**Kick-off: packaged ammonia screw compressor unit**

Our cold-store and food-plant customers are replacing old piston compressors. They want one unit that arrives piped and wired: a rotary screw refrigeration compressor with its motor, oil separator, oil system and control cabinet. We expect to build 60 a year.

What the customer needs:

- At least 400 kW of cooling with ammonia, evaporating at -15 °C and condensing at 35 °C. Output must follow the cooling load down to 25 %, and the power must fall with it.
- Unattended running, about 6,000 hours a year. The unit must stop itself on low oil pressure, high discharge pressure or overheated gas.
- Thrust bearings rated for 40,000 hours at the conditions above.
- No more than 20 ppm of oil in the gas that leaves.
- An oil filter that one fitter can change without draining the separator.

What the site gives us:

- 460 V, three-phase, 60 Hz, with room for 175 kW of rated load.
- No cooling water. Liquid ammonia from the receiver is at hand.
- A flat floor indoors. The unit, doors shut, must fit within 4.1 m long, 1.2 m deep and 2.5 m high, without the site's own cables.
- A hoist that can take a 2,700 kg unit.
- A 6 in suction main and a 3 in discharge main, both coming down from above. Our contract stop and check valves have 235 mm compact flanges with eight M16 on a 200 mm circle, and bores of 150 and 78 mm.

The plant's design pressure is 21 bar, and the relief valves must be serviceable while the plant stays charged. Ammonia attacks copper, so no copper or brass may touch the refrigerant.

The factory cost should stay under $60,000 with motor and controls. At 60 a year, tooling that serves only this unit will be hard to pay back.

**Design reasoning**

I start with the gas. Between -15 and 35 °C a kilogram of ammonia takes up about 1,077 kJ, and the suction vapour fills 0.508 m³/kg. So 400 kW needs 400 / 1,077 = 0.37 kg/s, or 680 m³/h. If the rotors fill to 85 %, they must sweep 800 m³/h. The pressures are about 2.4 bar at suction and 13.5 bar at discharge, and every vessel must hold 21 bar.

**Fitting it into 1.2 m**

The large pieces are a separator, a 150 kW motor and a cabinet. Side by side on a skid, a 610 mm separator, a 556 mm motor and a 160 mm cabinet already add up to 1,326 mm, which is too deep. So the separator becomes the frame. It lies on two welded stands, with the compressor and motor in line on top, the oil pump and filter underneath and the cabinet in front. This also saves the cost of a skid.

A hermetic motor would need no shaft seal, but its copper windings would sit in ammonia. I take an open motor, a flexible disc coupling and a carbon-faced shaft seal. I estimate 147 kW at the shaft, so a 150 kW motor has only 2 % in hand, too little to rely on before the power is measured. The next common size, 186 kW, would exceed the site's supply. Full motor current therefore unloads the compressor.

**Rotors and their thrust**

The rotors are 162.7 mm across in 163 mm bores on 125 mm centres, and 309.5 mm long. Four male lobes drive six female flutes. I estimate 905 m³/h swept at 3,550 rpm. The profile is made mostly of circular arcs, and the flutes are milled with ball cutters in indexed set-ups, because 60 pairs a year would not repay special hobs. Tip clearance is 0.15 mm and the discharge end gap 0.1 mm, set by shims.

The motor gives 150,000 / 372 = 403 N m. At the coupling the 45 mm shaft keeps 39.5 mm under its keyway, so the shear is 16 × 403,000 / (π × 39.5³) = 33 MPa before the keyway's notch and the starting torque are counted. The C45 shaft's fatigue strength must still be worked out with both.

Gas pushes the male rotor toward the inlet with an estimated 12.7 kN. Oil is held 3 bar above discharge, so it stands 14.1 bar above suction. On a 94 mm balance piston that gives 1.41 × 6,940 = 9.8 kN the other way, and 2.9 kN is left for a pair of 7210 angular contact bearings. I estimate their rated life at 60,000 h. Without the piston it would fall by (12.7 / 2.9)³ = 84 times, to about 700 h. White-metal bushes take the radial load, and the thrust bearings' outer rings have 0.5 mm of radial room so that they take none of it.

**Following the load**

Hot-gas bypass would be simple, but the motor would work at full power for a quarter of the cooling. I use a slide valve that forms the bottom of both rotor bores. Over 150 mm of travel it opens a return passage to suction, down to about a fifth of full capacity by estimate. Gas pushes it toward full load with at most 1.11 × 13,230 = 14.7 kN. Oil on the 122 mm piston gives 1.41 × 11,690 = 16.5 kN, which leaves at least 1.8 kN to overcome friction; unloading at these conditions is to be tested. Two solenoid valves admit and drain that oil. A casing face and a step in the cylinder are the stops.

**Oil out of the gas, and heat out of the oil**

Discharge gas, about 0.05 m³/s, is thrown at the far head of the separator and then drifts back over the sump. Through the upper half of the shell, 0.14 m², it moves at 0.36 m/s, so most of the oil drops. Three coalescing elements behind a bulkhead take the mist. They have 3 × π × 0.15 × 0.76 = 1.07 m² of outer face, so the gas leaves them at about 0.05 m/s.

The shell is 8 mm P265GH, because S235 is not a pressure-vessel grade. Its hoop stress at 21 bar is 2.1 × 602 / 16 = 79 MPa.

A water-cooled oil cooler is ruled out by the site. Liquid ammonia is injected into the rotor casing instead, and only while the compressor runs with hot discharge gas. A 4 kW gear pump sends oil through a four-element filter to the bearings, shaft seal, balance piston and slide. A stop valve on each side of the filter, with a drain and a vent cock in its cover, lets one fitter change the elements.

**Making sixty a year**

Casings and housings are grey iron, sand cast with 1.5° of draft and 3 mm of stock on the joint faces, then milled and bored. Pistons, the balance piston's cover and the seal housing are turned. The separator is rolled plate with spun heads, and its nozzles are stock pipe, bevelled so that the pressure seams are welded right through. Flanges are cut from plate, faced and drilled. Stand webs, feet and saddles are cut flat from stock thicknesses; one saddle shape serves all four places, two under the compressor bed and two under the motor rails. The cabinet is folded sheet.

I buy the motor, pump, coupling, valves, bearings, shaft seal, filter elements, instruments and the dual safety valve. Its change-over valve lets one relief valve be serviced while the other protects the vessel.

**Putting it together**

The stands, shell, bulkhead, heads, nozzles and saddles are welded, pressure tested and painted. The compressor bed is faced after welding. The separator elements go in through the manway. On the bench, the slide and the meshed rotors enter the casing, both ends are closed, and then come thrust bearings, discharge housing, seal, balance piston and unloader. The compressor is bolted down, and the motor is lined up to it on 5.6 mm of shims and in slotted rails. Next come the discharge line, suction trap, valve stacks and oil tubes, and last the cabinet and wiring.

**Check against the brief**

- Cooling of 400 kW: to be tested. 905 m³/h at 85 % filling gives about 450 kW.
- Down to 25 %, with falling power: to be tested; I estimate about 20 %.
- Unattended running: cut-outs for oil pressure, discharge pressure and gas temperature are wired to stop both motors; to be tested.
- Bearings for 40,000 h: to be tested. I estimate about 60,000 h for the male rotor's pair; the female's is still to be worked out. When condensing at 40 °C the male's drops below 40,000 h, because the balance piston already gets the full oil pressure at 35 °C.
- Oil carry-over of 20 ppm: to be tested.
- Filter change: met, by the two stop valves.
- Supply: met. 150 + 4 kW of motors and 1 kW of heaters make 155 kW of rated load, against 175 kW.
- No cooling water: met.
- Size: met. It is 3,660 mm long from the indicator hood to the manway bolts, 1,084 mm deep from the door handles to the feet, and 2,237 mm high, against 4,100, 1,200 and 2,500 mm.
- Mass: about 2,380 kg by estimate, to be weighed. Four lugs stand round the centre of gravity, for upright slings.
- Mains and valves: met, with the contract flanges on both stacks: 235 mm, eight M16 on a 200 mm circle, bores of 150 and 78 mm. The suction valve's stem sits 2.02 m above the floor, a stretch for a short operator, and whoever climbs up to a handwheel may fall. So it carries a chain wheel. The chain and its guide travel in the box and are hung at the site, down to about 1.25 m, just clear of the cabinet; the model shows the wheel without them.
- 21 bar: to be tested. The plain shell's 79 MPa leaves out openings, heads, flat covers and seams. These must be worked out before release, and the vessels and castings must pass their pressure test. Every plate, pipe and steel block that holds the pressure in is P265GH, which costs somewhat more than S235. The plate and its certificates must be agreed with the inspector.
- Relief valves: met, by the change-over valve.
- No copper: met for the pieces and pipes I make. The bought parts must be ordered free of copper and brass, above all the thrust bearings' cages and the bellows of the pressure cut-outs. The white-metal lining may hold a little copper. It runs flooded with oil, and I must clear it with the bush maker.
- Cost: not costed. Parts and labour must be priced against the $60,000, and so must the patterns for the five castings, which serve only this unit. The separator as frame, stock pipe and plate, the common saddle and the absence of special hobs all keep the cost down.

Some weak spots stay open. The contract valves are small for this flow: at full sweep the suction gas runs at 0.251 / 0.0177 = 14 m/s, and the pressure drop has to be measured. If it costs too much cooling, I must ask the buyer for larger valves. The motor has almost no margin. If the measured shaft power exceeds 150 kW, the current relay will unload the compressor, and the 400 kW of cooling must be proved in that state. The separator elements also need about a metre of free floor beyond the manway, more than the 4.1 m leaves, so I must ask the buyer whether the site has it.

design.py (build123d, millimetres) builds the pieces and their assembly, and ends with product, the parts list, where each made piece names the folder of its shop programs. Its other words: bodies: what moves as one, the first standing still; joins: how the copies of a body hold; joints: a tree, each at 0 in the pose drawn; stops: copies that meet at the end of a range; couples: gears, screws, belts and cables; cables: drawn only; order: each copy with the way it comes from, and how far; show: about six seconds of the product at work; yearly: how many are made in a year; spec: the ratings, loads, sizes and flows of such a product. Part 1 of 5:

FILE: design.py
"""Packaged rotary screw refrigeration compressor: oil separator, compressor, motor, oil system and control cabinet."""
import math
from collections import namedtuple
from functools import cache

from build123d import *


ADD, CUT, KEEP = Mode.ADD, Mode.SUBTRACT, Mode.INTERSECT
BASE = (Align.CENTER, Align.CENTER, Align.MIN)
X, Y, Z = Vector(1, 0, 0), Vector(0, 1, 0), Vector(0, 0, 1)


def polar(r, angle):
    return Vector(r, 0).rotate(Axis.Z, angle)


def circle_of(d, count, start=0, centre=(0, 0)):
    return [tuple(Vector(centre) + polar(d / 2, start + 360 * k / count))[:2] for k in range(count)]


def corners(dx, dy, centre=(0, 0)):
    return [(centre[0] + i * dx / 2, centre[1] + j * dy / 2) for i in (-1, 1) for j in (-1, 1)]


# Threads and seals
R14, R34 = 13.157, 26.441  # ISO 7-1 pipe threads: taper on the fittings, so that they seal at any angle, and parallel (Rp) in the holes
PITCH = {4: 0.7, 6: 1, 8: 1.25, 10: 1.5, 12: 1.75, 16: 2, 24: 3, R14: 1.337, R34: 1.814}
CORE = {4: 3.3, 6: 5, 8: 6.8, 10: 8.5, 12: 10.2, 16: 14, 24: 21, R14: 11.8, R34: 25}
CLEAR = {4: 4.5, 6: 6.6, 8: 9, 10: 11, 12: 13.5, 16: 17.5, 20: 22}
HEXAGON = {6: (10, 4, 5.2), 8: (13, 5.3, 6.8), 10: (16, 6.4, 8.4), 12: (18, 7.5, 10.8), 16: (24, 10, 14.8), 20: (30, 12.5, 18), 24: (36, 15, 21.5)}  # flats, head, nut
LOCK_NUT = {4: (7, 3.2, 5), 8: (13, 6.8, 9.2), 10: (16, 8.4, 11.4), 12: (18, 10.8, 14.4), 20: (30, 16, 20), 24: (36, 21.5, 28.7)}  # flats, hexagon, height
SOCKET = {4: (7, 3), 8: (13, 6), 10: (16, 8), 12: (18, 10), 16: (24, 14)}  # head, key
GASKET_T, LOCK_WASHER, BONDED_SEAL = 1.6, 3.4, 1.5  # the fibre gaskets are hard: the flange bolts load them, and they keep their thickness
FACE_CORD, FACE_GROOVE, FACE_DEPTH = 4, 5.4, 3.1
RADIAL_CORD, RADIAL_GROOVE, RADIAL_DEPTH = 3, 4, 2.4  # the depth is measured from the bore
LEAD_IN, LEAD_ANGLE = 1, 30  # on each bore that an O-ring enters
ROOT_FACE, VEE, HALF_VEE = 1.5, 30, 45  # pressure seams are welded right through: bevels for butts, and for pipes on flanges
PIPE_3, PIPE_6, PIPE_8, NECK_BORE = 88.9, 168, 219, 154  # ASME B36.10 pipe

# Oil separator; angles round it run from the front upward
SHELL_D, SHELL_T, SHELL_Z, SKIRT, FIT_UP = 610, 8, 685, 15, 0.2
SEAMS = (-620, 340, 1300, 2490)
OUTLET_X, SUMP_X, SUMP_HOLE, DROP_X, BULKHEAD_X, BULKHEAD_T, BULKHEAD_GAP = 2152, 1480, 50, 533, 1640, 12, 2
BOSS_D, BOSS_L, BOSS_OUT, STUB, STAND_OFF = 40, 45, 30, 14, 4
BOSSES = dict(drain=(-485, -90), charge=(-580, 50), thermometer=(-580, -32), heater1=(-390, -40), heater2=(500, -40), regulator=(630, -26),
              sight1=(890, -6.5), sight2=(1000, -16), float=(1700, -65), safety=(2210, 20), vent=(2270, 80), pressure=(0, 55), spare=(2140, 46))
SIGHTS = ("sight1", "sight2")  # these bosses lie level, so that they drain; the others are radial
WELL_D, WELL_L = 10, 80  # each thermometer's stem lies in a well that reaches past its boss into the gas or oil
ELEMENT_L, ELEMENTS = 760, [(-170, 75), (170, 75), (0, 150)]  # their inlets lie above the oil level
ELEMENT_D, ELEMENT_BORE, SEAT_D, SEAT_L, SEAT_BACK, SEAT_PORTS = 150, 100, 99.5, 35, BULKHEAD_T + 8, circle_of(50, 4, 45)
COVER_D, COVER_BORE, COVER_T, RING_T, COVER_BOLTS = 290, 225, 20, 35, circle_of(256, 12)
MANWAY_X = 2618
NAMEPLATE, NAMEPLATE_SIZE, NAMEPLATE_ARC = (1725, 1), (170, 2), 16
LUG_ANGLE, LUG_EYE, LUG_R, LUG_T, LUG_ARC, LUG_PAD, LUG_PAD_ARC = 39, 350, 50, 20, 34, (90, 8), 44
LUGS = [(x, angle) for x in (1990, -185) for angle in (LUG_ANGLE, 180 - LUG_ANGLE)]  # they stand round the centre of gravity

# Stands and bases
STANDS, WEB_T, WEB_HOLES, WEB_HOLE_D = (10, 1570), 12, [(-145, 215), (145, 215)], PIPE_8 + FIT_UP
FOOT, FOOT_Y, ANCHORS = (190, 110, 15), 395, [(-72, 0), (72, 0)]
LEG_W, LEG_T, LEG_Y, LEG_LEAN, LEG_L, LEG_MITRE = 100, 12, 439, 17, 561.5, 47
BASE_Y, BASE_W, BASE_TOP, BASE_DEEP, BASE_T = -200, 360, 90, 45, 6
SADDLES, SADDLE_Y, SADDLE_NOSE, SADDLE_TOP, SADDLE_T = (-125, 112, 1050, 1600), (-290, 214), -339, 1090, 15
RAIL_X, RAIL_L, RAIL, RAIL_T, RAIL_OUT, RAIL_SLOT = 1295, 740, 100, 10, 287, 34
BED_X, BED = -10, (280, 330, 25)

# Compressor, in its own frame: z runs along the rotors from the casing's inlet face, y is up
COMPRESSOR = Vector(-140, 0, 1355)
CENTRES, ROTOR_D, ROTOR_L, WRAP, INLET_GAP = 125, 163, 309.5, 270, 0.4
TIP_D, GAP = ROTOR_D - 0.3, 0.1  # the gap comes off each rotor's flanks: 0.2 in the mesh
INDEX_SLOT, FEMALE_END = (8, 4), 66  # an index plate is keyed in it while the flutes are cut
MALE_PITCH, FEMALE_PITCH = CENTRES * 0.4, CENTRES * 0.6  # four lobes on six flutes
LOBE, TIP = TIP_D / 2 + GAP - MALE_PITCH, TIP_D / 2 + GAP - FEMALE_PITCH
FLUTE = 2 * math.degrees(math.asin((LOBE + TIP) / 2 / FEMALE_PITCH))
MALE, FEMALE, SLIDE, SUCTION, DISCHARGE = (-CENTRES / 2, 30), (CENTRES / 2, 30), (0, -85), (100, 150), (0, -160)
CASING_L, CASING_D, FLANGE_D, FLANGE_T, BACK_FACE_D, CAVITY_D, JOINT_SEAL = 310, 336, 410, 25, 348, 304, 324
STOCK, DRAFT, BACK_FACE, RIBS, RIB_D = 3, 1.5, 12, (96, 180), 396
FOOT_LEVEL, FOOT_BOLTS = -240, corners(230, 150, (0, 145))  # (x, z)
JOINT_BOLTS, POCKET = circle_of(372, 18), (46, (0, 130))
REVERSED, STUDDED = JOINT_BOLTS[1:5], JOINT_BOLTS[11:17]  # behind the suction neck; over the foot
DOWELS, DOWEL_D, DOWEL_DRILL, DOWEL_IN, DOWEL_TIGHT, DOWEL_FREE = circle_of(372, 2, 150), 10, 9.8, 12, 9.98, 10.02
RIB_HOLES, HEAD_ROOM = [JOINT_BOLTS[k] for k in (2, 3, 6, 7, 10, 17)], (22, 9)  # the casing is screwed to the table by them
INLET_BOLTS, OUTLET_BOLTS = [p for p in JOINT_BOLTS if p not in REVERSED], [p for p in JOINT_BOLTS if p not in STUDDED]
INLET_L, INLET_FLANGE, NECK_L, NECK_W, NECK_R, NECK_RELIEF, NECK_WALL, NECK_BOLTS = 160, 32, 125, 226, 56, 20, 15, corners(150, 150)
PLATE_T, OUTLET_L, TWIN_D, DOME_L = 35, 101, 126, 185
NECK_FLANGE, BARREL_W, BARREL_R, BARREL_BACK = 36, 216, 68, 34
DOME_PLUG, TOP_LUG, RECESS, RECESS_DEEP, RECESS_ARC, RECESS_CUTTER = Plane(polar(198, 140) + Z * 70, Z, polar(1, 140)), (64, 98), (6, 36), 9, (175, 25), 50
JOURNAL_D, BUSH_D, BUSH_L, BUSH_SET, BLIND_SEAT = 64.9, 80, 58, 1.5, 64
GALLERY, GALLERY_END, OIL_SEAT = 17.5, FEMALE[0] - 30, -200
ORIFICE_D, ORIFICE_AT = 5, -152  # meters the injected oil, about 45 L/min
THRUST_D, THRUST_SEAT, THRUST_OD, THRUST_L, NUT_THREAD, SHIM_T = 50, 50.01, 90, 40, 14, 2  # a pair of 7210 bearings; M50x1.5
THRUST_BORE, NIP_SHIM = THRUST_OD + 1, 1  # the outer rings are clamped endwise and free radially, so that the bushes take all radial load
THRUST_END = OUTLET_L - NIP_SHIM
RETAINER_T, RETAINER_BOLTS = 10, circle_of(106, 4, 45, MALE) + circle_of(106, 4, 45, FEMALE)
STUB_IN, STUB_FIT, SEAL_D, DRIVE_D, DRIVE_FROM, DRIVE_END = 100, JOURNAL_D - 0.07, 48, 45, 595, 675
KEY, KEY_AT, KEYWAY = (63, 14, 9), 636, 5.5  # DIN 6885 A
BALANCE_SEAT, BALANCE_END, BALANCE_L, BALANCE_BOLTS, BALANCE_PORT = 95, 107, 24, circle_of(110, 6, 0), (-17.5, 22)
BALANCE_D, BALANCE_GAP, BALANCE_DEEP, BALANCE_WALL = 94, 0.3, 70, 12  # the piston's bore; it takes three quarters of the male rotor's thrust
BALANCE_RECESS = BALANCE_END - BALANCE_SEAT - 1  # the piston's web bears on the rotor's end, and its rim stays clear of the shoulder
SEAL_L, SEAL_DEEP, SEAL_PORT, SEAL_SEAT, SEAL_BOLTS, SPIGOT = 45, 33, 20, -62, circle_of(106, 6, 30), 14
SEAL_RING_L, SEAL_RING_BORE, SEAL_LEAD = 16, SEAL_D + 0.3, 5
SLIDE_AT = 110
SLIDE_D, SLIDE_STOP, STROKE, GUIDE_AT, GUIDE_SEAT, SLOT_W, SLOT_DEEP = 130, 70, 150, 255, -163.5, 9.56, 8  # it unloads to about a fifth
GUIDE_PIN, GUIDE_THREAD, GUIDE_L, GUIDE_COLLAR, GUIDE_HEAD, GUIDE_FLATS = SLOT_W - 0.06, (-3.5, -14), 21, 6, 14, 13
RETURN_WINDOW, NOSE_D, NOTCH, NOTCH_R = (90, (0, -95)), 44, 30, 11  # the notch is the radial port, for a volume ratio of 2.6
PORT, PORT_Y, PORT_DEEP, PORT_WALL, PORT_R, PORT_PLAY = (52, 34), -11, 40, 12, 7.5, 0.3  # the axial port, for a volume ratio of 4 at part load
CYLINDER_D, CYLINDER_OD, CYLINDER_L, CYLINDER_FLANGE, ROOT_SEAL, END_SEAL, STEP_D, STEP_L = 122, 134, 290, 20, 122, 134, 96, 60
CYLINDER_BACK = CYLINDER_OD + 3
ROOT_D, ROOT_FLAT, END_D, END_T = 176, 68, 190, 25
ROOT_TURN = math.degrees(math.atan2(MALE[1] - SLIDE[1], MALE[0]))  # the flat faces the balance cover
ROOT_BOLTS, END_BOLTS = circle_of(154, 8, ROOT_TURN)[1:], circle_of(160, 8, 22.5)
SPINDLE_D, SPINDLE_SEAL, PISTON_L, PISTON_AT = 30, 12, 40, INLET_L + STEP_L + STROKE
ROD_AT, ROD_D, ROD_L, ROD_IN, END_PORT = (0, -40), 8, 353, 20, (0, 37.5)
HOOD_ROOT, HOOD_L, HOOD_W, HOOD_TOP, HOOD_FOOT, HOOD_T, SCALE_L, SCALE_H, POINTER_L = 58, 305, 40, 13, -44, 2, 211, 38, 24
GUARD_R, GUARD_T, GUARD_L, GUARD_OVER, GUARD_BOLTS, EAR, EAR_L, EAR_T = 100, 1.5, 361, 10, (25, 115), 30, 130, 6

# Main motor and oil pump
AXIS_Y, AXIS_Z = MALE[0], COMPRESSOR.Z + MALE[1]
MOTOR_X, MOTOR_D, MOTOR_H, MOTOR_FEET = 1175, 556, 279.4, corners(419.1, 457.2)  # NEMA 445TS frame
MOTOR_SHAFT_X, MOTOR_SHAFT_D, MOTOR_KEY, COUPLING_L = MOTOR_X + MOTOR_FEET[0][0] - 311, 60.3, 15.9, 315
MOTOR_SHIM = AXIS_Z - MOTOR_H - SADDLE_TOP - RAIL_T  # picked when the shafts are lined up
PUMP_Y, PUMP_H, PUMP_MOTOR_X, PUMP_X, PUMP_GUARD_X = -170, 112, 230, 700, 475
PUMP_SHAFT_D, PUMP_SHAFT_L, PUMP_GUARD = 28, 125, (79, 170, 73)
PUMP_MOTOR_FEET, PUMP_FEET, PUMP_GUARD_FEET = corners(140, 190), corners(60, 190), corners(120, 184)  # IEC 112M frame
FILTER_X, FILTER_L, FILTER_END_T, FILTER_RING_T, FILTER_D, FILTER_BOLTS, FILTER_INLET = 1250, 1130, 20, 30, 240, circle_of(204, 8, 22.5), (0, 85)
FILTER_Y, FILTER_Z = WEB_HOLES[1]
FILTER_VALVE_L, FILTER_COCKS = 100, [(0, -75), (0, 75)]  # drain and vent
FILTER_ROOM = FILTER_L + FILTER_RING_T + GASKET_T
WASHER_T, WASHER_SET = 6, 5  # a rubber washer at each end of each element, free and squeezed
ELEMENT_PITCH = (FILTER_ROOM - WASHER_SET) / 4
CORE_TUBE_HOLES = [FILTER_ROOM * (k + 0.5) / 8 for k in range(8)]

# Suction trap, valve stacks and discharge line
TRAP_X, TRAP_L, TRAP_D, TRAP_SKIRT, TRAP_NECK_X = -805, 385, 285, 15, -372
TRAP_Y, TRAP_Z, SUCTION_X = SUCTION[0], COMPRESSOR.Z + SUCTION[1], -688
TRAP_BOSSES = dict(oil=(-750, -90), purge=(-455, 90), thermometer=(-570, 62), pressure=(-530, 125))
TRAP_HOLES = [(SUCTION_X, 90, PIPE_6 + FIT_UP)] + [(*b, BOSS_D) for b in TRAP_BOSSES.values()]
TRAP_STAY_LEAN = 20  # where it meets the shell, from the top
TRAP_STAY_Y, TRAP_STAY_FOOT = tuple(Vector(0, SHELL_Z) + polar(SHELL_D / 2, 90 - TRAP_STAY_LEAN) + polar(WEB_T / 2, -TRAP_STAY_LEAN))[:2]
TRAP_FLANGE_X = COMPRESSOR.X - NECK_L - GASKET_T - COVER_T
SUCTION_BORE, DISCHARGE_BORE, STACK_D, STACK_T, STACK_BOLTS, ADAPTER_T, CHECK_L = 150, 78, 235, 25, circle_of(200, 8, 22.5), 20, 80
SUCTION_TOP, DISCHARGE_TOP, SUCTION_FOOT, NOZZLE_FOOT = 1676, 1206, 1605, 970
WAFER_D = 183.5  # the studs centre the check valves and their gaskets; the flanges are those of the valves' maker, not line flanges
ADAPTER_UP = CHECK_L + 2 * GASKET_T
VALVE_UP, VALVE_HUB, VALVE_FLANGE = ADAPTER_UP + ADAPTER_T + GASKET_T, 56, 18
Valve = namedtuple("Valve", "bore body top height stem reach wheel lift bonnet")  # the bonnet's flange is round, or square for 0
SUCTION_VALVE, DISCHARGE_VALVE = Valve(SUCTION_BORE, 205, 235, 456, 235, 430, 295, 40, 225), Valve(DISCHARGE_BORE, 175, 170, 378, 187, 340, 214, 20, 0)
STEM_PITCH = 5
LINE_D, LINE_T, LINE_BOLTS, BLOCK_W, BLOCK_R, BLOCK_T = 170, 20, circle_of(140, 4, 45), 140, 25, 48
LINE_RING, NECK_RING = (127, 89), (195, PIPE_6)  # the four-bolt flanges have narrow ring gaskets, which their bolts centre and can seat
ELBOW_R, LONG_ELBOW_R = 76, 114  # ASME B16.9: 3 in short radius or 2 in long radius; 3 in long radius
LINE_X, LINE_Z = COMPRESSOR.X + CASING_L + PLATE_T + DOME_L + GASKET_T, COMPRESSOR.Z + DISCHARGE[1]
INLET_X, LINE_FOOT = LINE_X + BLOCK_T + ELBOW_R, LINE_Z - ELBOW_R - 2 * LINE_T - GASKET_T
SHELL_HOLES = [(*b, BOSS_D) for name, b in BOSSES.items() if name not in SIGHTS] + [(SUMP_X, -90, SUMP_HOLE), (DROP_X, -90, 34), (INLET_X, 90, PIPE_3 + FIT_UP), (OUTLET_X, 90, PIPE_3 + FIT_UP)]

# Control cabinet, in its own frame: x to the right, y up, z toward the operator
CABINET, CAB_W, CAB_H, CAB_DEEP, CAB_T, DOOR_DEEP, DOOR_GAP = Vector(-10, -436, 844), 1320, 610, 138, 2, 21, 1
DOOR_FACE = CAB_DEEP + DOOR_GAP + DOOR_DEEP
LEFT_DOOR, RIGHT_DOOR, LATCH_IN, HINGE_L, KNUCKLE_L, PIN_D, LEAF_W, LEAF_T = 495, 685, 35, 560, 40, 3, 15, 1.2
LAP, KNUCKLE_R, CORNER_GAP, FOAM_W, FOAM_T, FOAM_SET = CAB_T + LEAF_T, PIN_D / 2 + LEAF_T, 0.2, 12, 6, 4  # the doors lap over the box, whose rim presses into their gaskets
BOX_W, BOX_H, RIM = CAB_W - 2 * LAP, CAB_H - 2 * LAP, DOOR_FACE - CAB_T - FOAM_SET
STRIP_X, STRIP_W = (LEFT_DOOR - RIGHT_DOOR) / 2, CAB_W - LEFT_DOOR - RIGHT_DOOR + 2 * LAP
GAUGES, GAUGE_HOLE, GAUGE_DEEP, GAUGE_STUDS, LABEL, LABEL_DROPS = [197 - 124 * k for k in range(4)], 86, 40, [(-25, 0), (25, 0)], (70, 15, 1.5), (61, 61, 61, 74)
GAUGE_VALVES, BONNET_D = [(47, y - 67) for y in GAUGES[:3]], 18
PANEL_AT, PANEL, WINDOW, PANEL_BOLTS = (5, 112), (328, 272, 2), (312, 244), corners(300, 258)  # on the right door
BUTTONS, SWITCHES, SWITCH_HOLE = [(-121, 110 - 40.5 * k) for k in range(4)], [(-21, -11.5), (-21, -52)], (22, 13)
AMBER = [(-81, 110 - 40.5 * k) for k in range(3)] + [(-40, 22), (-2, 22)]
RED, LAMP_HOLE = [(x, y) for x in (-81, 45, 95, 145) for y in (-11.5, -52)], 10
LOAD_METER, HOUR_METER, LOAD_HOLE, HOUR_HOLE = (-18, 64), (92, 78), (46, 30), 58
BRACKETS, BRACKET_Z, BRACKET_T, BRACKET_FLANGE, MOUNT_Z, MOUNT_H = (-450, 400), (620, 1005), 6, 80, (670, 955), 30
MOUNTS = [(x + BRACKET_FLANGE / 2 + BRACKET_T - CABINET.X, z - CABINET.Z) for x in BRACKETS for z in MOUNT_Z]
PRESSURE_SWITCHES, OIL_SWITCH, CAPACITY_SWITCH = [(-560, 180), (-560, 20)], (-560, -140), (-290, 180)  # low and high
LIMITERS, THERMOSTATS = [(-320, -140), (-230, -140)], [(-320, 20), (-230, 20)]  # discharge and oil too hot; oil too cold, and liquid injection
RELAYS, TIMERS, FUSES = [(x, 150) for x in (20, 90)], [(x, 150) for x in (160, 230, 300, 370)], [(x, 10) for x in (20, 60, 100, 140, 180)]
CURRENT_RELAY, STARTER, TRANSFORMER, TRANSFORMER_BOLTS, POLE_COUNT, POLE_PITCH = (230, 10), (330, 10), (475, 10), corners(150, 150), 54, 6
DECKS, DECK_Y, DECK_H, DECK_T, SPACER_H = [(-625, -190), (-12, 570)], 10, 470, 3, 25  # a mounting plate behind each door
DECK, SPACERS = CAB_T + SPACER_H + DECK_T, [at for a, b in DECKS for at in corners(b - a - 24, DECK_H - 30, ((a + b) / 2, DECK_Y))]
TERMINALS, EARTH, PANEL_EARTH, DEVICE_BOLTS, DEVICE_DEEP, STRIP_DEEP = (250, -160), (540, -255), (120, -95), (-50, 50), 60, 40
GLANDS = dict(solenoids=(-620, -250), heater1=(-380, -250), supply=(-30, -250), pump=(120, -250), heater2=(460, -250), liquid=(270, 270), gauges=(STRIP_X, 270))
DUCT_Y, DUCT_Z, LOOM_X, LOOM_UP, GLAND_HOLE = -100, DECK + 70, CAB_W / 2 - 50, 13, 25  # where the wires run
DEVICE_HOLES = [(x, y + dy) for x, y in [*PRESSURE_SWITCHES, OIL_SWITCH, CAPACITY_SWITCH, *LIMITERS, *THERMOSTATS, *RELAYS, *TIMERS, CURRENT_RELAY, STARTER, *FUSES, TERMINALS] for dy in DEVICE_BOLTS]
DEVICE_HOLES += [(TRANSFORMER[0] + x, TRANSFORMER[1] + y) for x, y in TRANSFORMER_BOLTS]


def radial(angle):
    return Vector(0, -math.cos(math.radians(angle)), math.sin(math.radians(angle)))


def on_shell(x, angle, out=BOSS_OUT, level=False):
    way = -Y if level else radial(angle)
    return Plane(Vector(x, 0, SHELL_Z) + radial(angle) * SHELL_D / 2 + way * out, X, way).location


def on_trap(x, angle):
    return Plane(Vector(x, TRAP_Y, TRAP_Z) + radial(angle) * (TRAP_D / 2 + BOSS_OUT), X, radial(angle)).location


# Oil lines: outside diameter, wall, bend radius, corners. Each ends in a union or a flange at the compressor, the pump and the valves.
FITTING, VALVE_BODY, REACH, CLIP_T, CLIP_REACH = 24, 36, 25, 1.5, 11
UNION = {8: (17, 20), 10: (19, 24), 16: (30, 28), 22: (36, 30)}  # ISO 8434-1, by tube: the nut's flats, and the length to the end of the weld nipple
NIPPLE = {d: FITTING / 2 + length for d, (_, length) in UNION.items()}  # from the middle of a tee or elbow
FRONT_Y, LOW_Z = OIL_SEAT - REACH, 1255
HEADER_X, HEADER_L, HEADER, HEADER_PORTS = -630, 270, 50, (-602, -490, -400)
HEADER_Z, HEADER_TOP = BRACKET_Z[1] + HEADER / 2, BRACKET_Z[1] + HEADER
MANIFOLD, MANIFOLD_W, MANIFOLD_H = Vector(-462, AXIS_Y + BALANCE_PORT[0], AXIS_Z + BALANCE_PORT[1] - REACH), 50, 68  # the middle of its top
FEED_PORT, SEAL_OUTLET, COCK_PORT = Vector(0, -10, -MANIFOLD_H), Vector(MANIFOLD_W / 2, 0, -37), Vector(0, -MANIFOLD_W / 2, -30)

PILOT_PORTS = [Vector(-MANIFOLD_W / 2, 0, z) for z in (-44, -22)]
OIL_PORTS = [COMPRESSOR.X + z for z in (-GALLERY, CASING_L / 2, CASING_L + GALLERY)]

BALANCE_T, BALANCE_ELBOW, BALANCE_VALVE, NEEDLE_X, NEEDLE_L = 18, 32, 46, 115, 170
COVER_X, END_PORT_X = COMPRESSOR.X - INLET_L - BALANCE_T, COMPRESSOR.X - INLET_L - CYLINDER_L - END_T - REACH
SEAL_PORT_X, SEAL_PORT_Y = LINE_X - GASKET_T + SEAL_PORT, AXIS_Y + SEAL_SEAT - REACH
SOLENOID, SOLENOID_W, RETURN_X = Vector(-612, -165, COMPRESSOR.Z + SLIDE[1] + END_PORT[1]), 40, TRAP_BOSSES["oil"][0]
SOLENOID_BACK, RETURN_NIPPLE = SOLENOID.Y + SOLENOID_W / 2 + UNION[10][1], VALVE_BODY / 2 + UNION[10][1]
PILOTS = [(MANIFOLD + port, Vector(x, SOLENOID_BACK, MANIFOLD.Z + port.Z)) for port, x in zip(PILOT_PORTS, (RETURN_X, SOLENOID.X))]  # pilot oil for the load and the unload valve
KNEE, SIEVE_FOOT = Vector(HEADER_PORTS[0], FRONT_Y, 1095), SOLENOID - Z * 115
RISER_WAY = (KNEE - SIEVE_FOOT).normalized()
REGULATOR, FLOAT = on_shell(*BOSSES["regulator"], 80).position, on_shell(*BOSSES["float"]).position
FLOAT_PORT = FLOAT + Vector(0, -50, -185)
FILTER_PORTS = FILTER_X - FILTER_END_T - FILTER_VALVE_L
PUMP_END, PUMP_OUT, PUMP_BACK, PUMP_HIGH, SUMP_Y, SUMP_Z, STRAINER_X, PIPE_2, SUMP_BORE = 910, 715, -75, 300, -200, 170, 1050, 60.3, 52.3
STRAINER_L, BALL_FOOT = SUMP_X - ELBOW_R - STRAINER_X, SUMP_Z + ELBOW_R
DROP, DROP_TEE, HANGER_X = Vector(DROP_X, 0, 332), 35, 440  # a leg that gathers dirt, with a line to fill the sump by
LIQUID = Vector(160, -FRONT_Y, 1060)  # liquid refrigerant is injected here to carry the heat away
STAYS, STAY, RETURN_Y, RETURN_Z = (-300, 300, 800, 1450), (50, 12), -320, 572
BYPASS_Z, PURGE_X = SUCTION_TOP + ADAPTER_UP + ADAPTER_T / 2, TRAP_BOSSES["purge"][0]
LINES = {
    "Sump pipe": (PIPE_2, 4, 0, [(SUMP_X, -ELBOW_R, SUMP_Z), (SUMP_X, SUMP_Y + ELBOW_R, SUMP_Z)]),
    "Drop pipe": (33.7, 3.2, 0, [DROP - Z * DROP_TEE, (DROP_X, 0, 215)]),
    "Level tube": (22, 2.5, 0, [DROP - X * DROP_TEE, (215, 0, DROP.Z)]),
    "Pump inlet pipe": (PIPE_2, 4, 0, [(STRAINER_X, SUMP_Y, SUMP_Z), (PUMP_END, SUMP_Y, SUMP_Z)]),
    "Pump outlet pipe": (33.7, 3.2, 68, [(PUMP_OUT, PUMP_BACK, PUMP_HIGH), (PUMP_OUT, FILTER_Y, PUMP_HIGH), (FILTER_PORTS, FILTER_Y, PUMP_HIGH)]),
    "Spill pipe": (42.4, 3.6, 64, [(PUMP_END, PUMP_Y, PUMP_HIGH), (1125, PUMP_Y, PUMP_HIGH), (1010, REGULATOR.Y, REGULATOR.Z), (REGULATOR.X + 35, REGULATOR.Y, REGULATOR.Z)]),
    "Feed pipe": (33.7, 3.2, 55, [(FILTER_PORTS, FILTER_Y, FILTER_Z), (1010, FILTER_Y, FILTER_Z), (1010, 350, FILTER_Z), (1010, 350, 600), (-235, 350, 600),
                                  (-235, 350, HEADER_Z), (-235, FRONT_Y, HEADER_Z), (HEADER_X + HEADER_L, FRONT_Y, HEADER_Z)]),
    "Bearing riser": (16, 1.5, 40, [(HEADER_PORTS[1], FRONT_Y, HEADER_TOP), (HEADER_PORTS[1], FRONT_Y, AXIS_Z), (OIL_PORTS[0] - NIPPLE[16], FRONT_Y, AXIS_Z)]),
    "Bearing tube": (16, 1.5, 0, [(OIL_PORTS[0] + NIPPLE[16], FRONT_Y, AXIS_Z), (OIL_PORTS[1] - NIPPLE[16], FRONT_Y, AXIS_Z)]),
    "Manifold riser": (22, 2.5, 35, [(HEADER_PORTS[2], FRONT_Y, HEADER_TOP), (HEADER_PORTS[2], FRONT_Y, 1115), MANIFOLD + FEED_PORT - Z * 46, MANIFOLD + FEED_PORT]),
    "Balance tube": (22, 2.5, 0, [MANIFOLD + Vector(BALANCE_ELBOW, 0, REACH), (COVER_X - BALANCE_VALVE - UNION[22][1], MANIFOLD.Y, MANIFOLD.Z + REACH)]),
    **{f"{name} pilot tube": (10, 1.5, 20, [a, (b.X, a.Y, a.Z), b]) for name, (a, b) in zip(("Load", "Unload"), PILOTS)},
    "Lower line": (22, 2.5, 35, [MANIFOLD + SEAL_OUTLET, MANIFOLD + SEAL_OUTLET + X * 56, (-345, FRONT_Y, LOW_Z), (NEEDLE_X, FRONT_Y, LOW_Z)]),
    "Seal tube": (10, 1.5, 20, [(NEEDLE_X + NEEDLE_L, FRONT_Y, LOW_Z), (SEAL_PORT_X, FRONT_Y, LOW_Z), (SEAL_PORT_X, SEAL_PORT_Y, 1300), (SEAL_PORT_X, SEAL_PORT_Y, AXIS_Z - NIPPLE[10])]),
    "Solenoid riser": (16, 1.5, 40, [(KNEE.X, FRONT_Y, HEADER_TOP), KNEE, SIEVE_FOOT + RISER_WAY * (REACH + UNION[16][1])]),
    "Cylinder tube": (10, 1.5, 0, [(END_PORT_X, SOLENOID_BACK, SOLENOID.Z), (END_PORT_X, -NIPPLE[10], SOLENOID.Z)]),
    "Drain tube": (10, 1.5, 0, [(RETURN_X, SOLENOID_BACK, SOLENOID.Z), (RETURN_X, TRAP_Y - RETURN_NIPPLE, SOLENOID.Z)]),
    "Return tube": (10, 1.5, 30, [FLOAT_PORT - Y * UNION[10][1], (FLOAT.X, RETURN_Y, FLOAT_PORT.Z), (FLOAT.X, RETURN_Y, RETURN_Z), (-642, RETURN_Y, RETURN_Z), (-642, RETURN_Y, 1000), (-642, TRAP_Y, 1000),
                                  (RETURN_X, TRAP_Y, 1000), (RETURN_X, TRAP_Y, SOLENOID.Z - RETURN_NIPPLE)]),
    "Injection tube": (22, 2.5, 35, [LIQUID, (OIL_PORTS[1], LIQUID.Y, LIQUID.Z), (OIL_PORTS[1], LIQUID.Y, AXIS_Z - NIPPLE[22])]),
    "Bypass tube": (8, 1, 16, [(SUCTION_X + STACK_D / 2, TRAP_Y, BYPASS_Z), (PURGE_X, TRAP_Y, BYPASS_Z), (PURGE_X, TRAP_Y, TRAP_Z + TRAP_D / 2 + BOSS_OUT + REACH + VALVE_BODY / 2 + UNION[8][1])]),
}


# Features; each works on the piece that is being built

def disc(d, z0, z1, *at, mode=ADD):
    with Locations(*[(x, y, z0) for x, y in at or [(0, 0)]]):
        Cylinder(d / 2, z1 - z0, align=BASE, mode=mode)


def hole(d, z0, z1, *at):
    disc(d, min(z0, z1), max(z0, z1), *at, mode=CUT)


def tapped(size, face, depth, *at):
    """A blind thread from the face at z; a negative depth goes down."""
    hole(size, face, face + depth, *at)
    hole(CORE[size], face, face + depth + math.copysign(2 * PITCH[size], depth), *at)


def rod(d, a, b, mode=ADD):
    way = Vector(b) - Vector(a)
    add(Solid.make_cylinder(d / 2, way.length, Plane(a, z_dir=way)), mode=mode)


def drilled(d, a, b):
    """A blind hole that ends in the drill's point."""
    rod(d, a, b, CUT)
    add(Solid.make_cone(d / 2, 0, 0.3 * d, Plane(b, z_dir=Vector(b) - Vector(a))), mode=CUT)


def block(x0, x1, y0, y1, z0, z1, r=0, about=Axis.Z, mode=ADD):
    box = Solid.make_box(x1 - x0, y1 - y0, z1 - z0, Plane((x0, y0, z0)))
    add(box.fillet(r, box.edges().filter_by(about)) if r else box, mode=mode)


def prism(plane, w, h, r, length, taper=0, mode=ADD):
    """A rounded rectangle, drawn up from the plane."""
    with BuildSketch(plane) as face:
        RectangleRounded(w, h, r) if r else Rectangle(w, h)
    extrude(face.sketch, length, taper=taper, mode=mode)


def hexagon(flats, a, b, mode=ADD, turn=0):
    way = Vector(b) - Vector(a)
    with BuildSketch(Plane(a, z_dir=way)) as face:
        RegularPolygon(flats / 2, 6, major_radius=False, rotation=turn)
    extrude(face.sketch, way.length, mode=mode)


def turned(*outline, at=(0, 0), mode=ADD):
    """Revolves an outline of (diameter, z) or (diameter, z, corner radius) about z."""
    with BuildSketch() as section:
        Polygon(*[(d / 2, z) for d, z, *_ in outline], align=None)
        for d, z, r in (p for p in outline if len(p) > 2):
            fillet(section.vertices().sort_by_distance((d / 2, z))[0], r)
    add(Pos(*at) * Solid.revolve(Plane.XZ * section.face(), 360, Axis.Z), mode=mode)


def groove(inner, outer, z0, z1):
    turned((inner, z0), (outer, z0), (outer, z1), (inner, z1), mode=CUT)


def groove_walls(d):
    """The O-ring, of middle diameter d, lies against the outer wall."""
    return d + FACE_CORD - 2 * FACE_GROOVE, d + FACE_CORD


def face_groove(d, face, way):
    groove(*groove_walls(d), face, face + way * FACE_DEPTH)


def lead_in(d, face, way, at=(0, 0)):
    deep = face + way * LEAD_IN / math.tan(math.radians(LEAD_ANGLE))
    turned((0, face), (d + 2 * LEAD_IN, face), (d, deep), (0, deep), at=at, mode=CUT)


def bevel(d, other, end, way, angle):
    """A weld bevel on a wall's end at z, open toward its diameter d; way points into the metal."""
    root = other + math.copysign(2 * ROOT_FACE, d - other)
    turned((root, end), (d, end), (d, end + way * abs(d - root) / 2 * math.tan(math.radians(angle))), mode=CUT)


def twin(d, z0, z1, taper=0, mode=ADD):
    """An oval round both rotor axes."""
    with BuildSketch(Plane.XY.offset(z0)) as face:
        with Locations((0, MALE[1])):
            SlotCenterToCenter(CENTRES, d)
    extrude(face.sketch, z1 - z0, taper=taper, mode=mode)


def folded(middle, t, r, y0, y1, turn=0):
    """Sheet along a middle line of (x, z), with inner bend radius r, from y0 to y1; turned about z."""
    with BuildSketch() as section:
        with BuildLine():
            FilletPolyline(*middle, radius=r + t / 2)
        trace(line_width=t)
    for face in section.faces():
        add(Solid.extrude(Plane.XZ.offset(-y0) * face, (0, y1 - y0, 0)).rotate(Axis.Z, turn))


def ring(od, bore, t, bolts=(), d=0):
    with BuildPart() as p:
        disc(od, 0, t)
        if bore:
            hole(bore, 0, t)
        if bolts:
            hole(d, 0, t, *bolts)
    return p.part


def pipe(od, bore, length, low, high):
    """Its ends are bevelled at the angles low and high, or square for 0."""
    with BuildPart() as p:
        add(ring(od, bore, length))
        for end, way, angle in ((0, 1, low), (length, -1, high)):
            if angle:
                bevel(od, bore, end, way, angle)
    return p.part


# Separator

def course(k):
    with BuildPart() as p:
        add(pipe(SHELL_D, SHELL_D - 2 * SHELL_T, SEAMS[k + 1] - SEAMS[k], VEE, VEE))
        for x, angle in map(BOSSES.get, SIGHTS):
            if SEAMS[k] < x < SEAMS[k + 1]:
                at = Vector(0, radial(angle).Z * SHELL_D / 2, x - SEAMS[k])
                rod(BOSS_D, at, at - X * SHELL_D, CUT)
        for x, angle, d in SHELL_HOLES:
            if SEAMS[k] < x < SEAMS[k + 1]:
                rod(d, Z * (x - SEAMS[k]), Z * (x - SEAMS[k]) + polar(SHELL_D, 180 - angle), CUT)
    return p.part


def head_outline(d, skirt, inset=0, opening=0):
    """Torispherical to DIN 28013: the crown's radius is 0.8 d, the knuckle's 0.154 d. From the rim to the pole, or to an opening in a flat."""
    crown, knuckle, blend = 0.8 * d, 0.154 * d, 30
    turn = math.degrees(math.acos((d / 2 - knuckle) / (crown - knuckle)))
    flat = math.degrees(math.asin((opening / 2 + 4) / (crown - blend))) if opening else 0
    with BuildLine() as outline:
        edge = Line((d / 2 - inset, 0), (d / 2 - inset, skirt))
        for r, angle in ((knuckle, turn), (crown, 90 - turn - flat), (blend, flat)):
            edge = JernArc(edge @ 1, edge % 1, r - inset, angle) if angle else edge
        if opening:
            Line(edge @ 1, (opening / 2, (edge @ 1).Y))
    return outline.wire()


def head(d, skirt, opening=0):
    with BuildPart() as p:
        with BuildSketch(Plane.XZ):
            with BuildLine():
                outer, inner = (head_outline(d, skirt, inset, opening) for inset in (0, SHELL_T))
                add([outer, inner])
                Line(outer @ 0, inner @ 0)
                Line(outer @ 1, inner @ 1)
            make_face()
        revolve(axis=Axis.Z)
        bevel(d, d - 2 * SHELL_T, 0, 1, VEE)
    return p.part


def make_left_course(): return course(0)
def make_middle_course(): return course(1)
def make_right_course(): return course(2)
def make_left_head(): return head(SHELL_D, SKIRT)
def make_right_head(): return head(SHELL_D, SKIRT, COVER_D + FIT_UP)
def make_inlet_nozzle(): return pipe(PIPE_3, PIPE_3 - 11, LINE_FOOT - NOZZLE_FOOT, VEE, HALF_VEE)
def make_outlet_nozzle(): return pipe(PIPE_3, PIPE_3 - 11, DISCHARGE_TOP - STACK_T - NOZZLE_FOOT, 0, HALF_VEE)
def make_cover(): return ring(COVER_D, 0, COVER_T, COVER_BOLTS, CLEAR[12])
def make_cover_gasket(): return ring(COVER_D, COVER_BORE, GASKET_T, COVER_BOLTS, CLEAR[12])
def make_element_retainer(): return ring(ELEMENT_D, CLEAR[12], 6)
def make_bulkhead(): return ring(SHELL_D - 2 * SHELL_T - BULKHEAD_GAP, 0, BULKHEAD_T, ELEMENTS, SEAT_D + FIT_UP)  # it stands on the shell's floor, and the weld closes the gap


def make_cover_ring():
    with BuildPart() as p:
        add(ring(COVER_D, COVER_BORE, RING_T))
        tapped(12, RING_T, -22, *COVER_BOLTS)
    return p.part


def make_element_seat():  # its cone centres the element, and with it the stud
    with BuildPart() as p:
        turned((0, -SEAT_BACK), (SEAT_D, -SEAT_BACK), (SEAT_D, SEAT_L - 14), (SEAT_D - 16, SEAT_L), (0, SEAT_L))
        hole(25, -SEAT_BACK, SEAT_L, *SEAT_PORTS)
        tapped(12, SEAT_L, -22)
    return p.part


def make_boss():
    """Weld-in half coupling, Rp3/4."""
    with BuildPart() as p:
        turned((CORE[R34], -BOSS_L), (BOSS_D - FIT_UP, -BOSS_L), (BOSS_D - FIT_UP, -1), (BOSS_D - 2, 0), (CORE[R34], 0))
        hole(R34, 0, -20)
    return p.part


def make_lifting_lug():
    """It stands across the shell, whose axis is z."""
    seat, eye = SHELL_D / 2 + LUG_PAD[1], Y * LUG_EYE
    toe = polar(seat, 90 - LUG_ARC / 2)
    slope = toe - eye
    tangent = eye + polar(LUG_R, math.degrees(math.atan2(slope.Y, slope.X) + math.acos(LUG_R / slope.length)))
    with BuildPart() as p:
        with BuildSketch():
            Polygon((-toe.X, toe.Y), toe, tangent, (-tangent.X, tangent.Y), align=None)
            with Locations(eye):
                Circle(LUG_R)
                Circle(20, mode=CUT)
            Circle(seat, mode=CUT)
        extrude(amount=LUG_T)
    return p.part


def shell_plate(length, t, arc):
    with BuildPart() as p:
        with BuildSketch(Plane.XZ):
            with Locations((SHELL_D / 2 + t / 2, 0)):
                Rectangle(t, length)
        revolve(axis=Axis.Z, revolution_arc=arc)
    return p.part


def make_nameplate(): return shell_plate(*NAMEPLATE_SIZE, NAMEPLATE_ARC)
def make_lug_pad(): return shell_plate(*LUG_PAD, LUG_PAD_ARC)


# Stands and bases

def make_foot():
    with BuildPart() as p:
        prism(Plane.XY, *FOOT[:2], 8, FOOT[2])
        hole(CLEAR[20], 0, FOOT[2], *ANCHORS)
    return p.part


def make_web():
    toe = LEG_Y - LEG_T / 2 / math.cos(math.radians(LEG_LEAN))
    top = Vector(toe, FOOT[2]) + polar(LEG_L + 30, 90 + LEG_LEAN)
    with BuildPart() as p:
        with BuildSketch():
            Polygon((-toe, FOOT[2]), (toe, FOOT[2]), (top.X, top.Y), (-top.X, top.Y), align=None)
        extrude(amount=WEB_T)
        hole(SHELL_D, 0, WEB_T, (0, SHELL_Z))
        hole(WEB_HOLE_D, 0, WEB_T, *WEB_HOLES)
    return p.part


def make_leg():
    low, high = (LEG_T / 2 * math.tan(math.radians(a)) for a in (LEG_LEAN, LEG_MITRE))
    with BuildPart() as p:
        with BuildSketch(Plane.YZ):
            Polygon((-LEG_T / 2, -low), (LEG_T / 2, low), (LEG_T / 2, LEG_L - high), (-LEG_T / 2, LEG_L + high), align=None)
        extrude(amount=LEG_W / 2, both=True)
    return p.part


BASE_L = STANDS[1] - STANDS[0] - WEB_T
PUMP_BOLTS = [(x + dx, PUMP_Y + dy) for x, feet in ((PUMP_MOTOR_X, PUMP_MOTOR_FEET), (PUMP_X, PUMP_FEET)) for dx, dy in feet]
PUMP_GUARD_BOLTS = [(PUMP_GUARD_X + dx, PUMP_Y + dy) for dx, dy in PUMP_GUARD_FEET]


def make_pump_base():
    side = (BASE_W - BASE_T) / 2
    with BuildPart() as p:
        folded([(-side, -BASE_DEEP), (-side, -BASE_T / 2), (side, -BASE_T / 2), (side, -BASE_DEEP)], BASE_T, 8, 0, BASE_L, -90)
        for d, at in ((CLEAR[10], PUMP_BOLTS), (6, PUMP_GUARD_BOLTS)):
            hole(d, -BASE_T, 0, *[(x - STANDS[0] - WEB_T / 2, y - BASE_Y) for x, y in at])
    return p.part


def clip_thread(x, y, z, way):
    """M6 in a plate's edge, for a tube clip."""
    for d, depth in ((6, 12), (CORE[6], 14)):
        rod(d, (x, y, z), Vector(x, y, z) + way * depth, CUT)


def make_saddle():
    (front, back), top = SADDLE_Y, SADDLE_TOP - SHELL_Z
    with BuildPart() as p:
        with BuildSketch():
            Polygon((front, 100), (back, 100), (back, top), (SADDLE_NOSE, top), (SADDLE_NOSE, top - 30), (front, top - RAIL), align=None)
        extrude(amount=SADDLE_T)
        hole(SHELL_D, 0, SADDLE_T)
        clip_thread(back, LIQUID.Z - SHELL_Z - LINES["Injection tube"][0] / 2 - CLIP_REACH, SADDLE_T / 2, -X)
    return p.part


def make_tube_stay():
    (w, t), level, r = STAY, RETURN_Z - SHELL_Z, LINES["Return tube"][0] / 2
    with BuildPart() as p:
        block(RETURN_Y + r, 0, level - w / 2, level + w / 2, 0, t)
        hole(SHELL_D, 0, t)
        clip_thread(RETURN_Y + r, level + r + CLIP_REACH, t / 2, X)
    return p.part


def make_tube_hanger():
    (w, t), r = STAY, LINES["Level tube"][0] / 2
    foot = DROP.Z + r - SHELL_Z
    with BuildPart() as p:
        block(-15, w - 15, foot, 0, 0, t)
        hole(SHELL_D, 0, t)
        clip_thread(r + CLIP_REACH, foot, t / 2, Y)
    return p.part

def make_trap_stay():
    """The suction trap rests on it. Its foot is bevelled to the shell."""
    top = TRAP_Z - TRAP_D / 2
    with BuildPart() as p:
        with BuildSketch():
            Polygon((-360, TRAP_STAY_FOOT), (-330, TRAP_STAY_FOOT), (-330, 1230), (-430, top), (-595, top), (-360, 1050), align=None)
        extrude(amount=WEB_T)
        prism(Plane((-345, TRAP_STAY_FOOT, 0), X, Y.rotate(Axis.X, -TRAP_STAY_LEAN)), 40, 40, 0, -10, mode=CUT)
    return p.part

RAIL_HOLES = [(s * (MOTOR_X + dx - RAIL_X), RAIL_OUT - MOTOR_FEET[-1][1]) for dx, _ in MOTOR_FEET[::2] for s in (-1, 1)]  # alike from either end


def rail_slots():
    """The motor slides across in them when the shafts are lined up."""
    return [Pos(at) * SlotOverall(RAIL_SLOT, CLEAR[20], rotation=90).face() for at in RAIL_HOLES]


def make_motor_rail():
    slots = rail_slots()
    with BuildPart() as p:
        block(-RAIL_L / 2, RAIL_L / 2, 0, RAIL, 0, RAIL)
        block(-RAIL_L / 2, RAIL_L / 2, RAIL_T, RAIL, RAIL_T, RAIL, mode=CUT)
        extrude(slots, RAIL_T, Z, mode=CUT)
    return p.part


def make_compressor_bed():
    """It is faced once it is welded to its two saddles."""
    with BuildPart() as p:
        prism(Plane.XY, *BED[:2], 10, BED[2])
        hole(CLEAR[16], 0, BED[2], *[(COMPRESSOR.X + z - BED_X, x) for x, z in FOOT_BOLTS])
    return p.part


# Compressor castings: each is drawn as cast, with its stock, less its core; then it is machined

def oil_port(z, end, side=1):
    """Rp1/4 on a spot face in the near side, or the far one; the drilling runs on to x = end."""
    for d, x in ((22, OIL_SEAT), (R14, OIL_SEAT + 16), (CORE[R14], end)):
        rod(d, (-side * FLANGE_D, MALE[1], z), (side * x, MALE[1], z), CUT)


def dowel_holes(d, face, way):
    hole(d, face, face + way * (DOWEL_IN + 2), *DOWELS)
    for at in DOWELS:
        drilled(DOWEL_DRILL, (*at, face), (*at, face + way * (DOWEL_IN + 4)))


def pad(d, z0, z1, at):
    """A round pad of diameter d at z1, with draft down to the parting at z0."""
    turned((0, z0), (d + 2 * abs(z1 - z0) * math.tan(math.radians(DRAFT)), z0), (d, z1), (0, z1), at=at)


def spool(length, body, *flanges):
    """A body that is cast lying down, with (diameter, z from, z to) for each flange or rib; their sides slope, and their corners are broken."""
    rings = [p for d, a, b in flanges for p in ((body, a - 7), (body + 8, a - 3), (d - 3, a), (d, a + 1.5), (d, b - 1.5), (d - 3, b), (body + 8, b + 3), (body, b + 7))]
    turned((0, -STOCK), (flanges[0][0], -STOCK), *rings[4:-4], (flanges[-1][0], length + STOCK), (0, length + STOCK))


@cache
def casing_casting():
    with BuildPart() as p:
        spool(CASING_L, CASING_D, (FLANGE_D, 0, FLANGE_T + 2), *[(RIB_D, z - 8, z + 8) for z in RIBS], (FLANGE_D, CASING_L - FLANGE_T - 2, 0))
        for side in (-X, X):
            prism(Plane((0, FOOT_LEVEL + 84.5, FOOT_BOLTS[0][1] + 75), Y, side), 180, 194, 8, 140, DRAFT)  # foot
            prism(Plane((0, MALE[1], sum(RIBS) / 2), Y, side), 80, 100, 10, FLANGE_D / 2, DRAFT)  # injection pad
            prism(Plane((0, 178, sum(RIBS) / 2), Y, side), 46, 100, 6, 25, 5)  # lifting pad
    return p.part


@cache
def foot_core():
    with BuildPart() as p:
        block(-95, 95, FOOT_LEVEL - 40, -100, 75, 215, 12, Axis.Y)
        hole(CASING_D, 0, CASING_L)
    return p.part


def make_rotor_casing():
    with BuildPart() as p:
        add(casing_casting())
        add(foot_core(), mode=CUT)
        block(-FLANGE_D, FLANGE_D, FOOT_LEVEL, FLANGE_D, 0, CASING_L, mode=KEEP)
        hole(ROTOR_D, 0, CASING_L, MALE, FEMALE)
        hole(SLIDE_D, SLIDE_STOP, CASING_L, SLIDE)  # its floor stops the slide at full load
        for d, at in (RETURN_WINDOW, POCKET):  # the cored pocket evens the wall
            hole(d, 0, CASING_L, at)
        for face, way in ((0, 1), (CASING_L, -1)):
            face_groove(JOINT_SEAL, face, way)
            groove(BACK_FACE_D, FLANGE_D + 2, face + way * FLANGE_T, face + way * (FLANGE_T + BACK_FACE))
            hole(CLEAR[12], face, face + way * FLANGE_T, *JOINT_BOLTS)
            dowel_holes(DOWEL_TIGHT, face, way)
            for at in RIB_HOLES:
                drilled(HEAD_ROOM[0], (*at, face), (*at, face + way * HEAD_ROOM[1]))
        hole(CORE[8], FLANGE_T, CASING_L - FLANGE_T, *RIB_HOLES)
        oil_port(CASING_L / 2, ORIFICE_AT)
        rod(ORIFICE_D, (ORIFICE_AT, MALE[1], CASING_L / 2), (*MALE, CASING_L / 2), CUT)
        oil_port(CASING_L / 2, MALE[0], -1)  # for liquid injection
        for x, z in FOOT_BOLTS:
            rod(16, (x, FOOT_LEVEL, z), (x, FOOT_LEVEL + 30, z), CUT)
            rod(CORE[16], (x, FOOT_LEVEL, z), (x, FOOT_LEVEL + 34, z), CUT)
        for d, y in ((22, GUIDE_SEAT), (12, SLIDE[1])):  # slide guide
            rod(d, (0, FOOT_LEVEL, GUIDE_AT), (0, y, GUIDE_AT), CUT)
    return p.part


@cache
def inlet_casting():
    with BuildPart() as ribs:
        for angle in (130, 170, 210, 330):
            prism(Plane(polar(130, angle) - Z * 30, polar(1, angle), -Z), 150, 20, 0, 125, DRAFT)
        turned((0, 0), (396, 0), (380, -146, 95), (0, -150), mode=KEEP)
    with BuildPart() as p:
        turned((0, STOCK), (FLANGE_D, STOCK), (FLANGE_D - 3, -INLET_FLANGE), (FLANGE_D - 7, -INLET_FLANGE - 2), (CASING_D, -INLET_FLANGE - 2, 4), (CASING_D - 12, -134, 80), (0, -138))
        add(ribs.part)
        prism(Plane((*SUCTION, STOCK), X, -Z), NECK_W + 7, NECK_W + 7, NECK_R + 3, NECK_L + 2 * STOCK, DRAFT)
        pad(126, 0, -INLET_L - STOCK, MALE)
        pad(ROOT_D, 0, -INLET_L - STOCK, SLIDE)
    return p.part


@cache
def inlet_core():
    """The suction chamber, with the inlet port above the rotors and the slide's return window below them."""
    with BuildPart() as p:
        turned((0, 40), (CAVITY_D, 40), (CAVITY_D - 10, -118, 66), (0, -121))
        disc(120, -100, -INLET_FLANGE, (60, 105))
        twin(104, -INLET_L, STOCK, mode=CUT)
        hole(BALANCE_D + 2 * BALANCE_WALL, -INLET_L, BALANCE_DEEP + BALANCE_WALL - INLET_L, MALE)  # wall round the balance piston
        block(-FLANGE_D, FLANGE_D, -FLANGE_D, -20, -30, STOCK, mode=CUT)  # end wall
        block(-FLANGE_D, MALE[0], MALE[1] - 14, MALE[1] + 14, -INLET_FLANGE, STOCK, mode=CUT)  # rib for the oil drilling
        hole(44, -INLET_L, -80, tuple(Vector(SUCTION) + Vector(NECK_BOLTS[0]))[:2])
        prism(Plane((*SUCTION, NECK_WALL - NECK_L), X, -Z), NECK_W + 2 * NECK_WALL, NECK_W + 2 * NECK_WALL, NECK_R + NECK_WALL, NECK_RELIEF, mode=CUT)  # wall under the neck's face
        disc(SUCTION_BORE, -NECK_L - 40, -INLET_FLANGE, SUCTION)
        hole(36, -INLET_FLANGE - 10, -INLET_FLANGE, *REVERSED[1:])  # pads over the blind threads
        disc(RETURN_WINDOW[0], -INLET_FLANGE, 10, RETURN_WINDOW[1])
        disc(BUSH_D - 8, -INLET_L - 40, 10, MALE)
        disc(BUSH_D - 8, -86, 10, FEMALE)  # it fills with bearing oil, which presses on the journal's end and offsets 4.5 kN of the female's thrust
        block(MALE[0] - 15, MALE[0] + 15, MALE[1], MALE[1] + 60, -86, -66, 5, Axis.Y)  # vent behind the balance piston
    return p.part


@cache
def neck_core():
    """A collar of sand. It leaves the suction flange standing free, and rounds the neck behind it into an elbow."""
    back = NECK_FLANGE - NECK_L
    with BuildPart() as barrel:
        prism(Plane((*SUCTION, -STOCK), X, -Z), BARREL_W, BARREL_W, BARREL_R, NECK_L)
        fillet(barrel.edges().group_by(Axis.Z)[-1], BARREL_BACK)
    with BuildPart() as p:
        prism(Plane((SUCTION[0] + 10, SUCTION[1] + 10, 40), X, -Z), 280, 280, 60, 40 - back, DRAFT)
        add(barrel.part, mode=CUT)
        turned((0, 40), (FLANGE_D - 6, 40), (FLANGE_D - 6, -INLET_FLANGE - 1), (CASING_D - 3, -INLET_FLANGE - 1), (CASING_D - 22, back), (0, back), mode=CUT)
    return p.part


def around(centre, places):
    return [(centre[0] + x, centre[1] + y) for x, y in places]


def make_inlet_housing():
    with BuildPart() as p:
        add(inlet_casting())
        add([inlet_core(), neck_core()], mode=CUT)
        block(-FLANGE_D, FLANGE_D, -FLANGE_D, FLANGE_D, -INLET_L, 0, mode=KEEP)
        prism(Plane((*SUCTION, -NECK_L), X, -Z), NECK_W + 2, NECK_W + 2, NECK_R, NECK_RELIEF, mode=CUT)
        hole(BUSH_D, 0, -INLET_L, MALE)
        hole(BALANCE_D, -INLET_L, BALANCE_DEEP - INLET_L, MALE)
        lead_in(BALANCE_D, -INLET_L, 1, MALE)
        hole(BUSH_D, 0, -BLIND_SEAT, FEMALE)
        hole(SPINDLE_D + 1, -100, -INLET_L, SLIDE)
        hole(CLEAR[12], 0, -INLET_FLANGE, *INLET_BOLTS)
        hole(20, -INLET_FLANGE, -INLET_FLANGE - 4, *INLET_BOLTS)
        dowel_holes(DOWEL_FREE, 0, -1)
        tapped(12, 0, -23, *REVERSED)
        tapped(16, -NECK_L, 28, *around(SUCTION, NECK_BOLTS))
        tapped(10, -INLET_L, 18, *around(SLIDE, ROOT_BOLTS))
        tapped(8, -INLET_L, 16, *around(MALE, BALANCE_BOLTS))
        oil_port(-GALLERY, GALLERY_END)
    return p.part


@cache
def outlet_casting():
    with BuildPart() as p:
        pad(FLANGE_D - 2, -STOCK, PLATE_T + STOCK, (0, 0))
        twin(TWIN_D + 2 * STOCK, PLATE_T, OUTLET_L + STOCK, DRAFT)
    return p.part


def slide_way():
    """The slide's section, with round corners. The wall beside it covers the rotors' ends."""
    r, top = SCALLOP_D / 2 - PORT_PLAY, MALE[1]
    with BuildSketch() as way:
        with BuildLine():
            flank = RadiusArc((0, top - math.sqrt(r ** 2 - FEMALE[0] ** 2)), (FEMALE[0], top - r), -r)
            corner = JernArc(flank @ 1, flank % 1, PORT_R, -180) @ 1
            mirror(about=Plane.YZ)
            ThreePointArc(corner, (0, SLIDE[1] - SLIDE_D / 2 - PORT_PLAY), (-corner.X, corner.Y))
        make_face()
        fillet(way.vertices().sort_by(Axis.Y)[-1], PORT_R)
    return way.face()


def axial_port():
    return Pos(0, PORT_Y) * SlotOverall(*PORT).face()
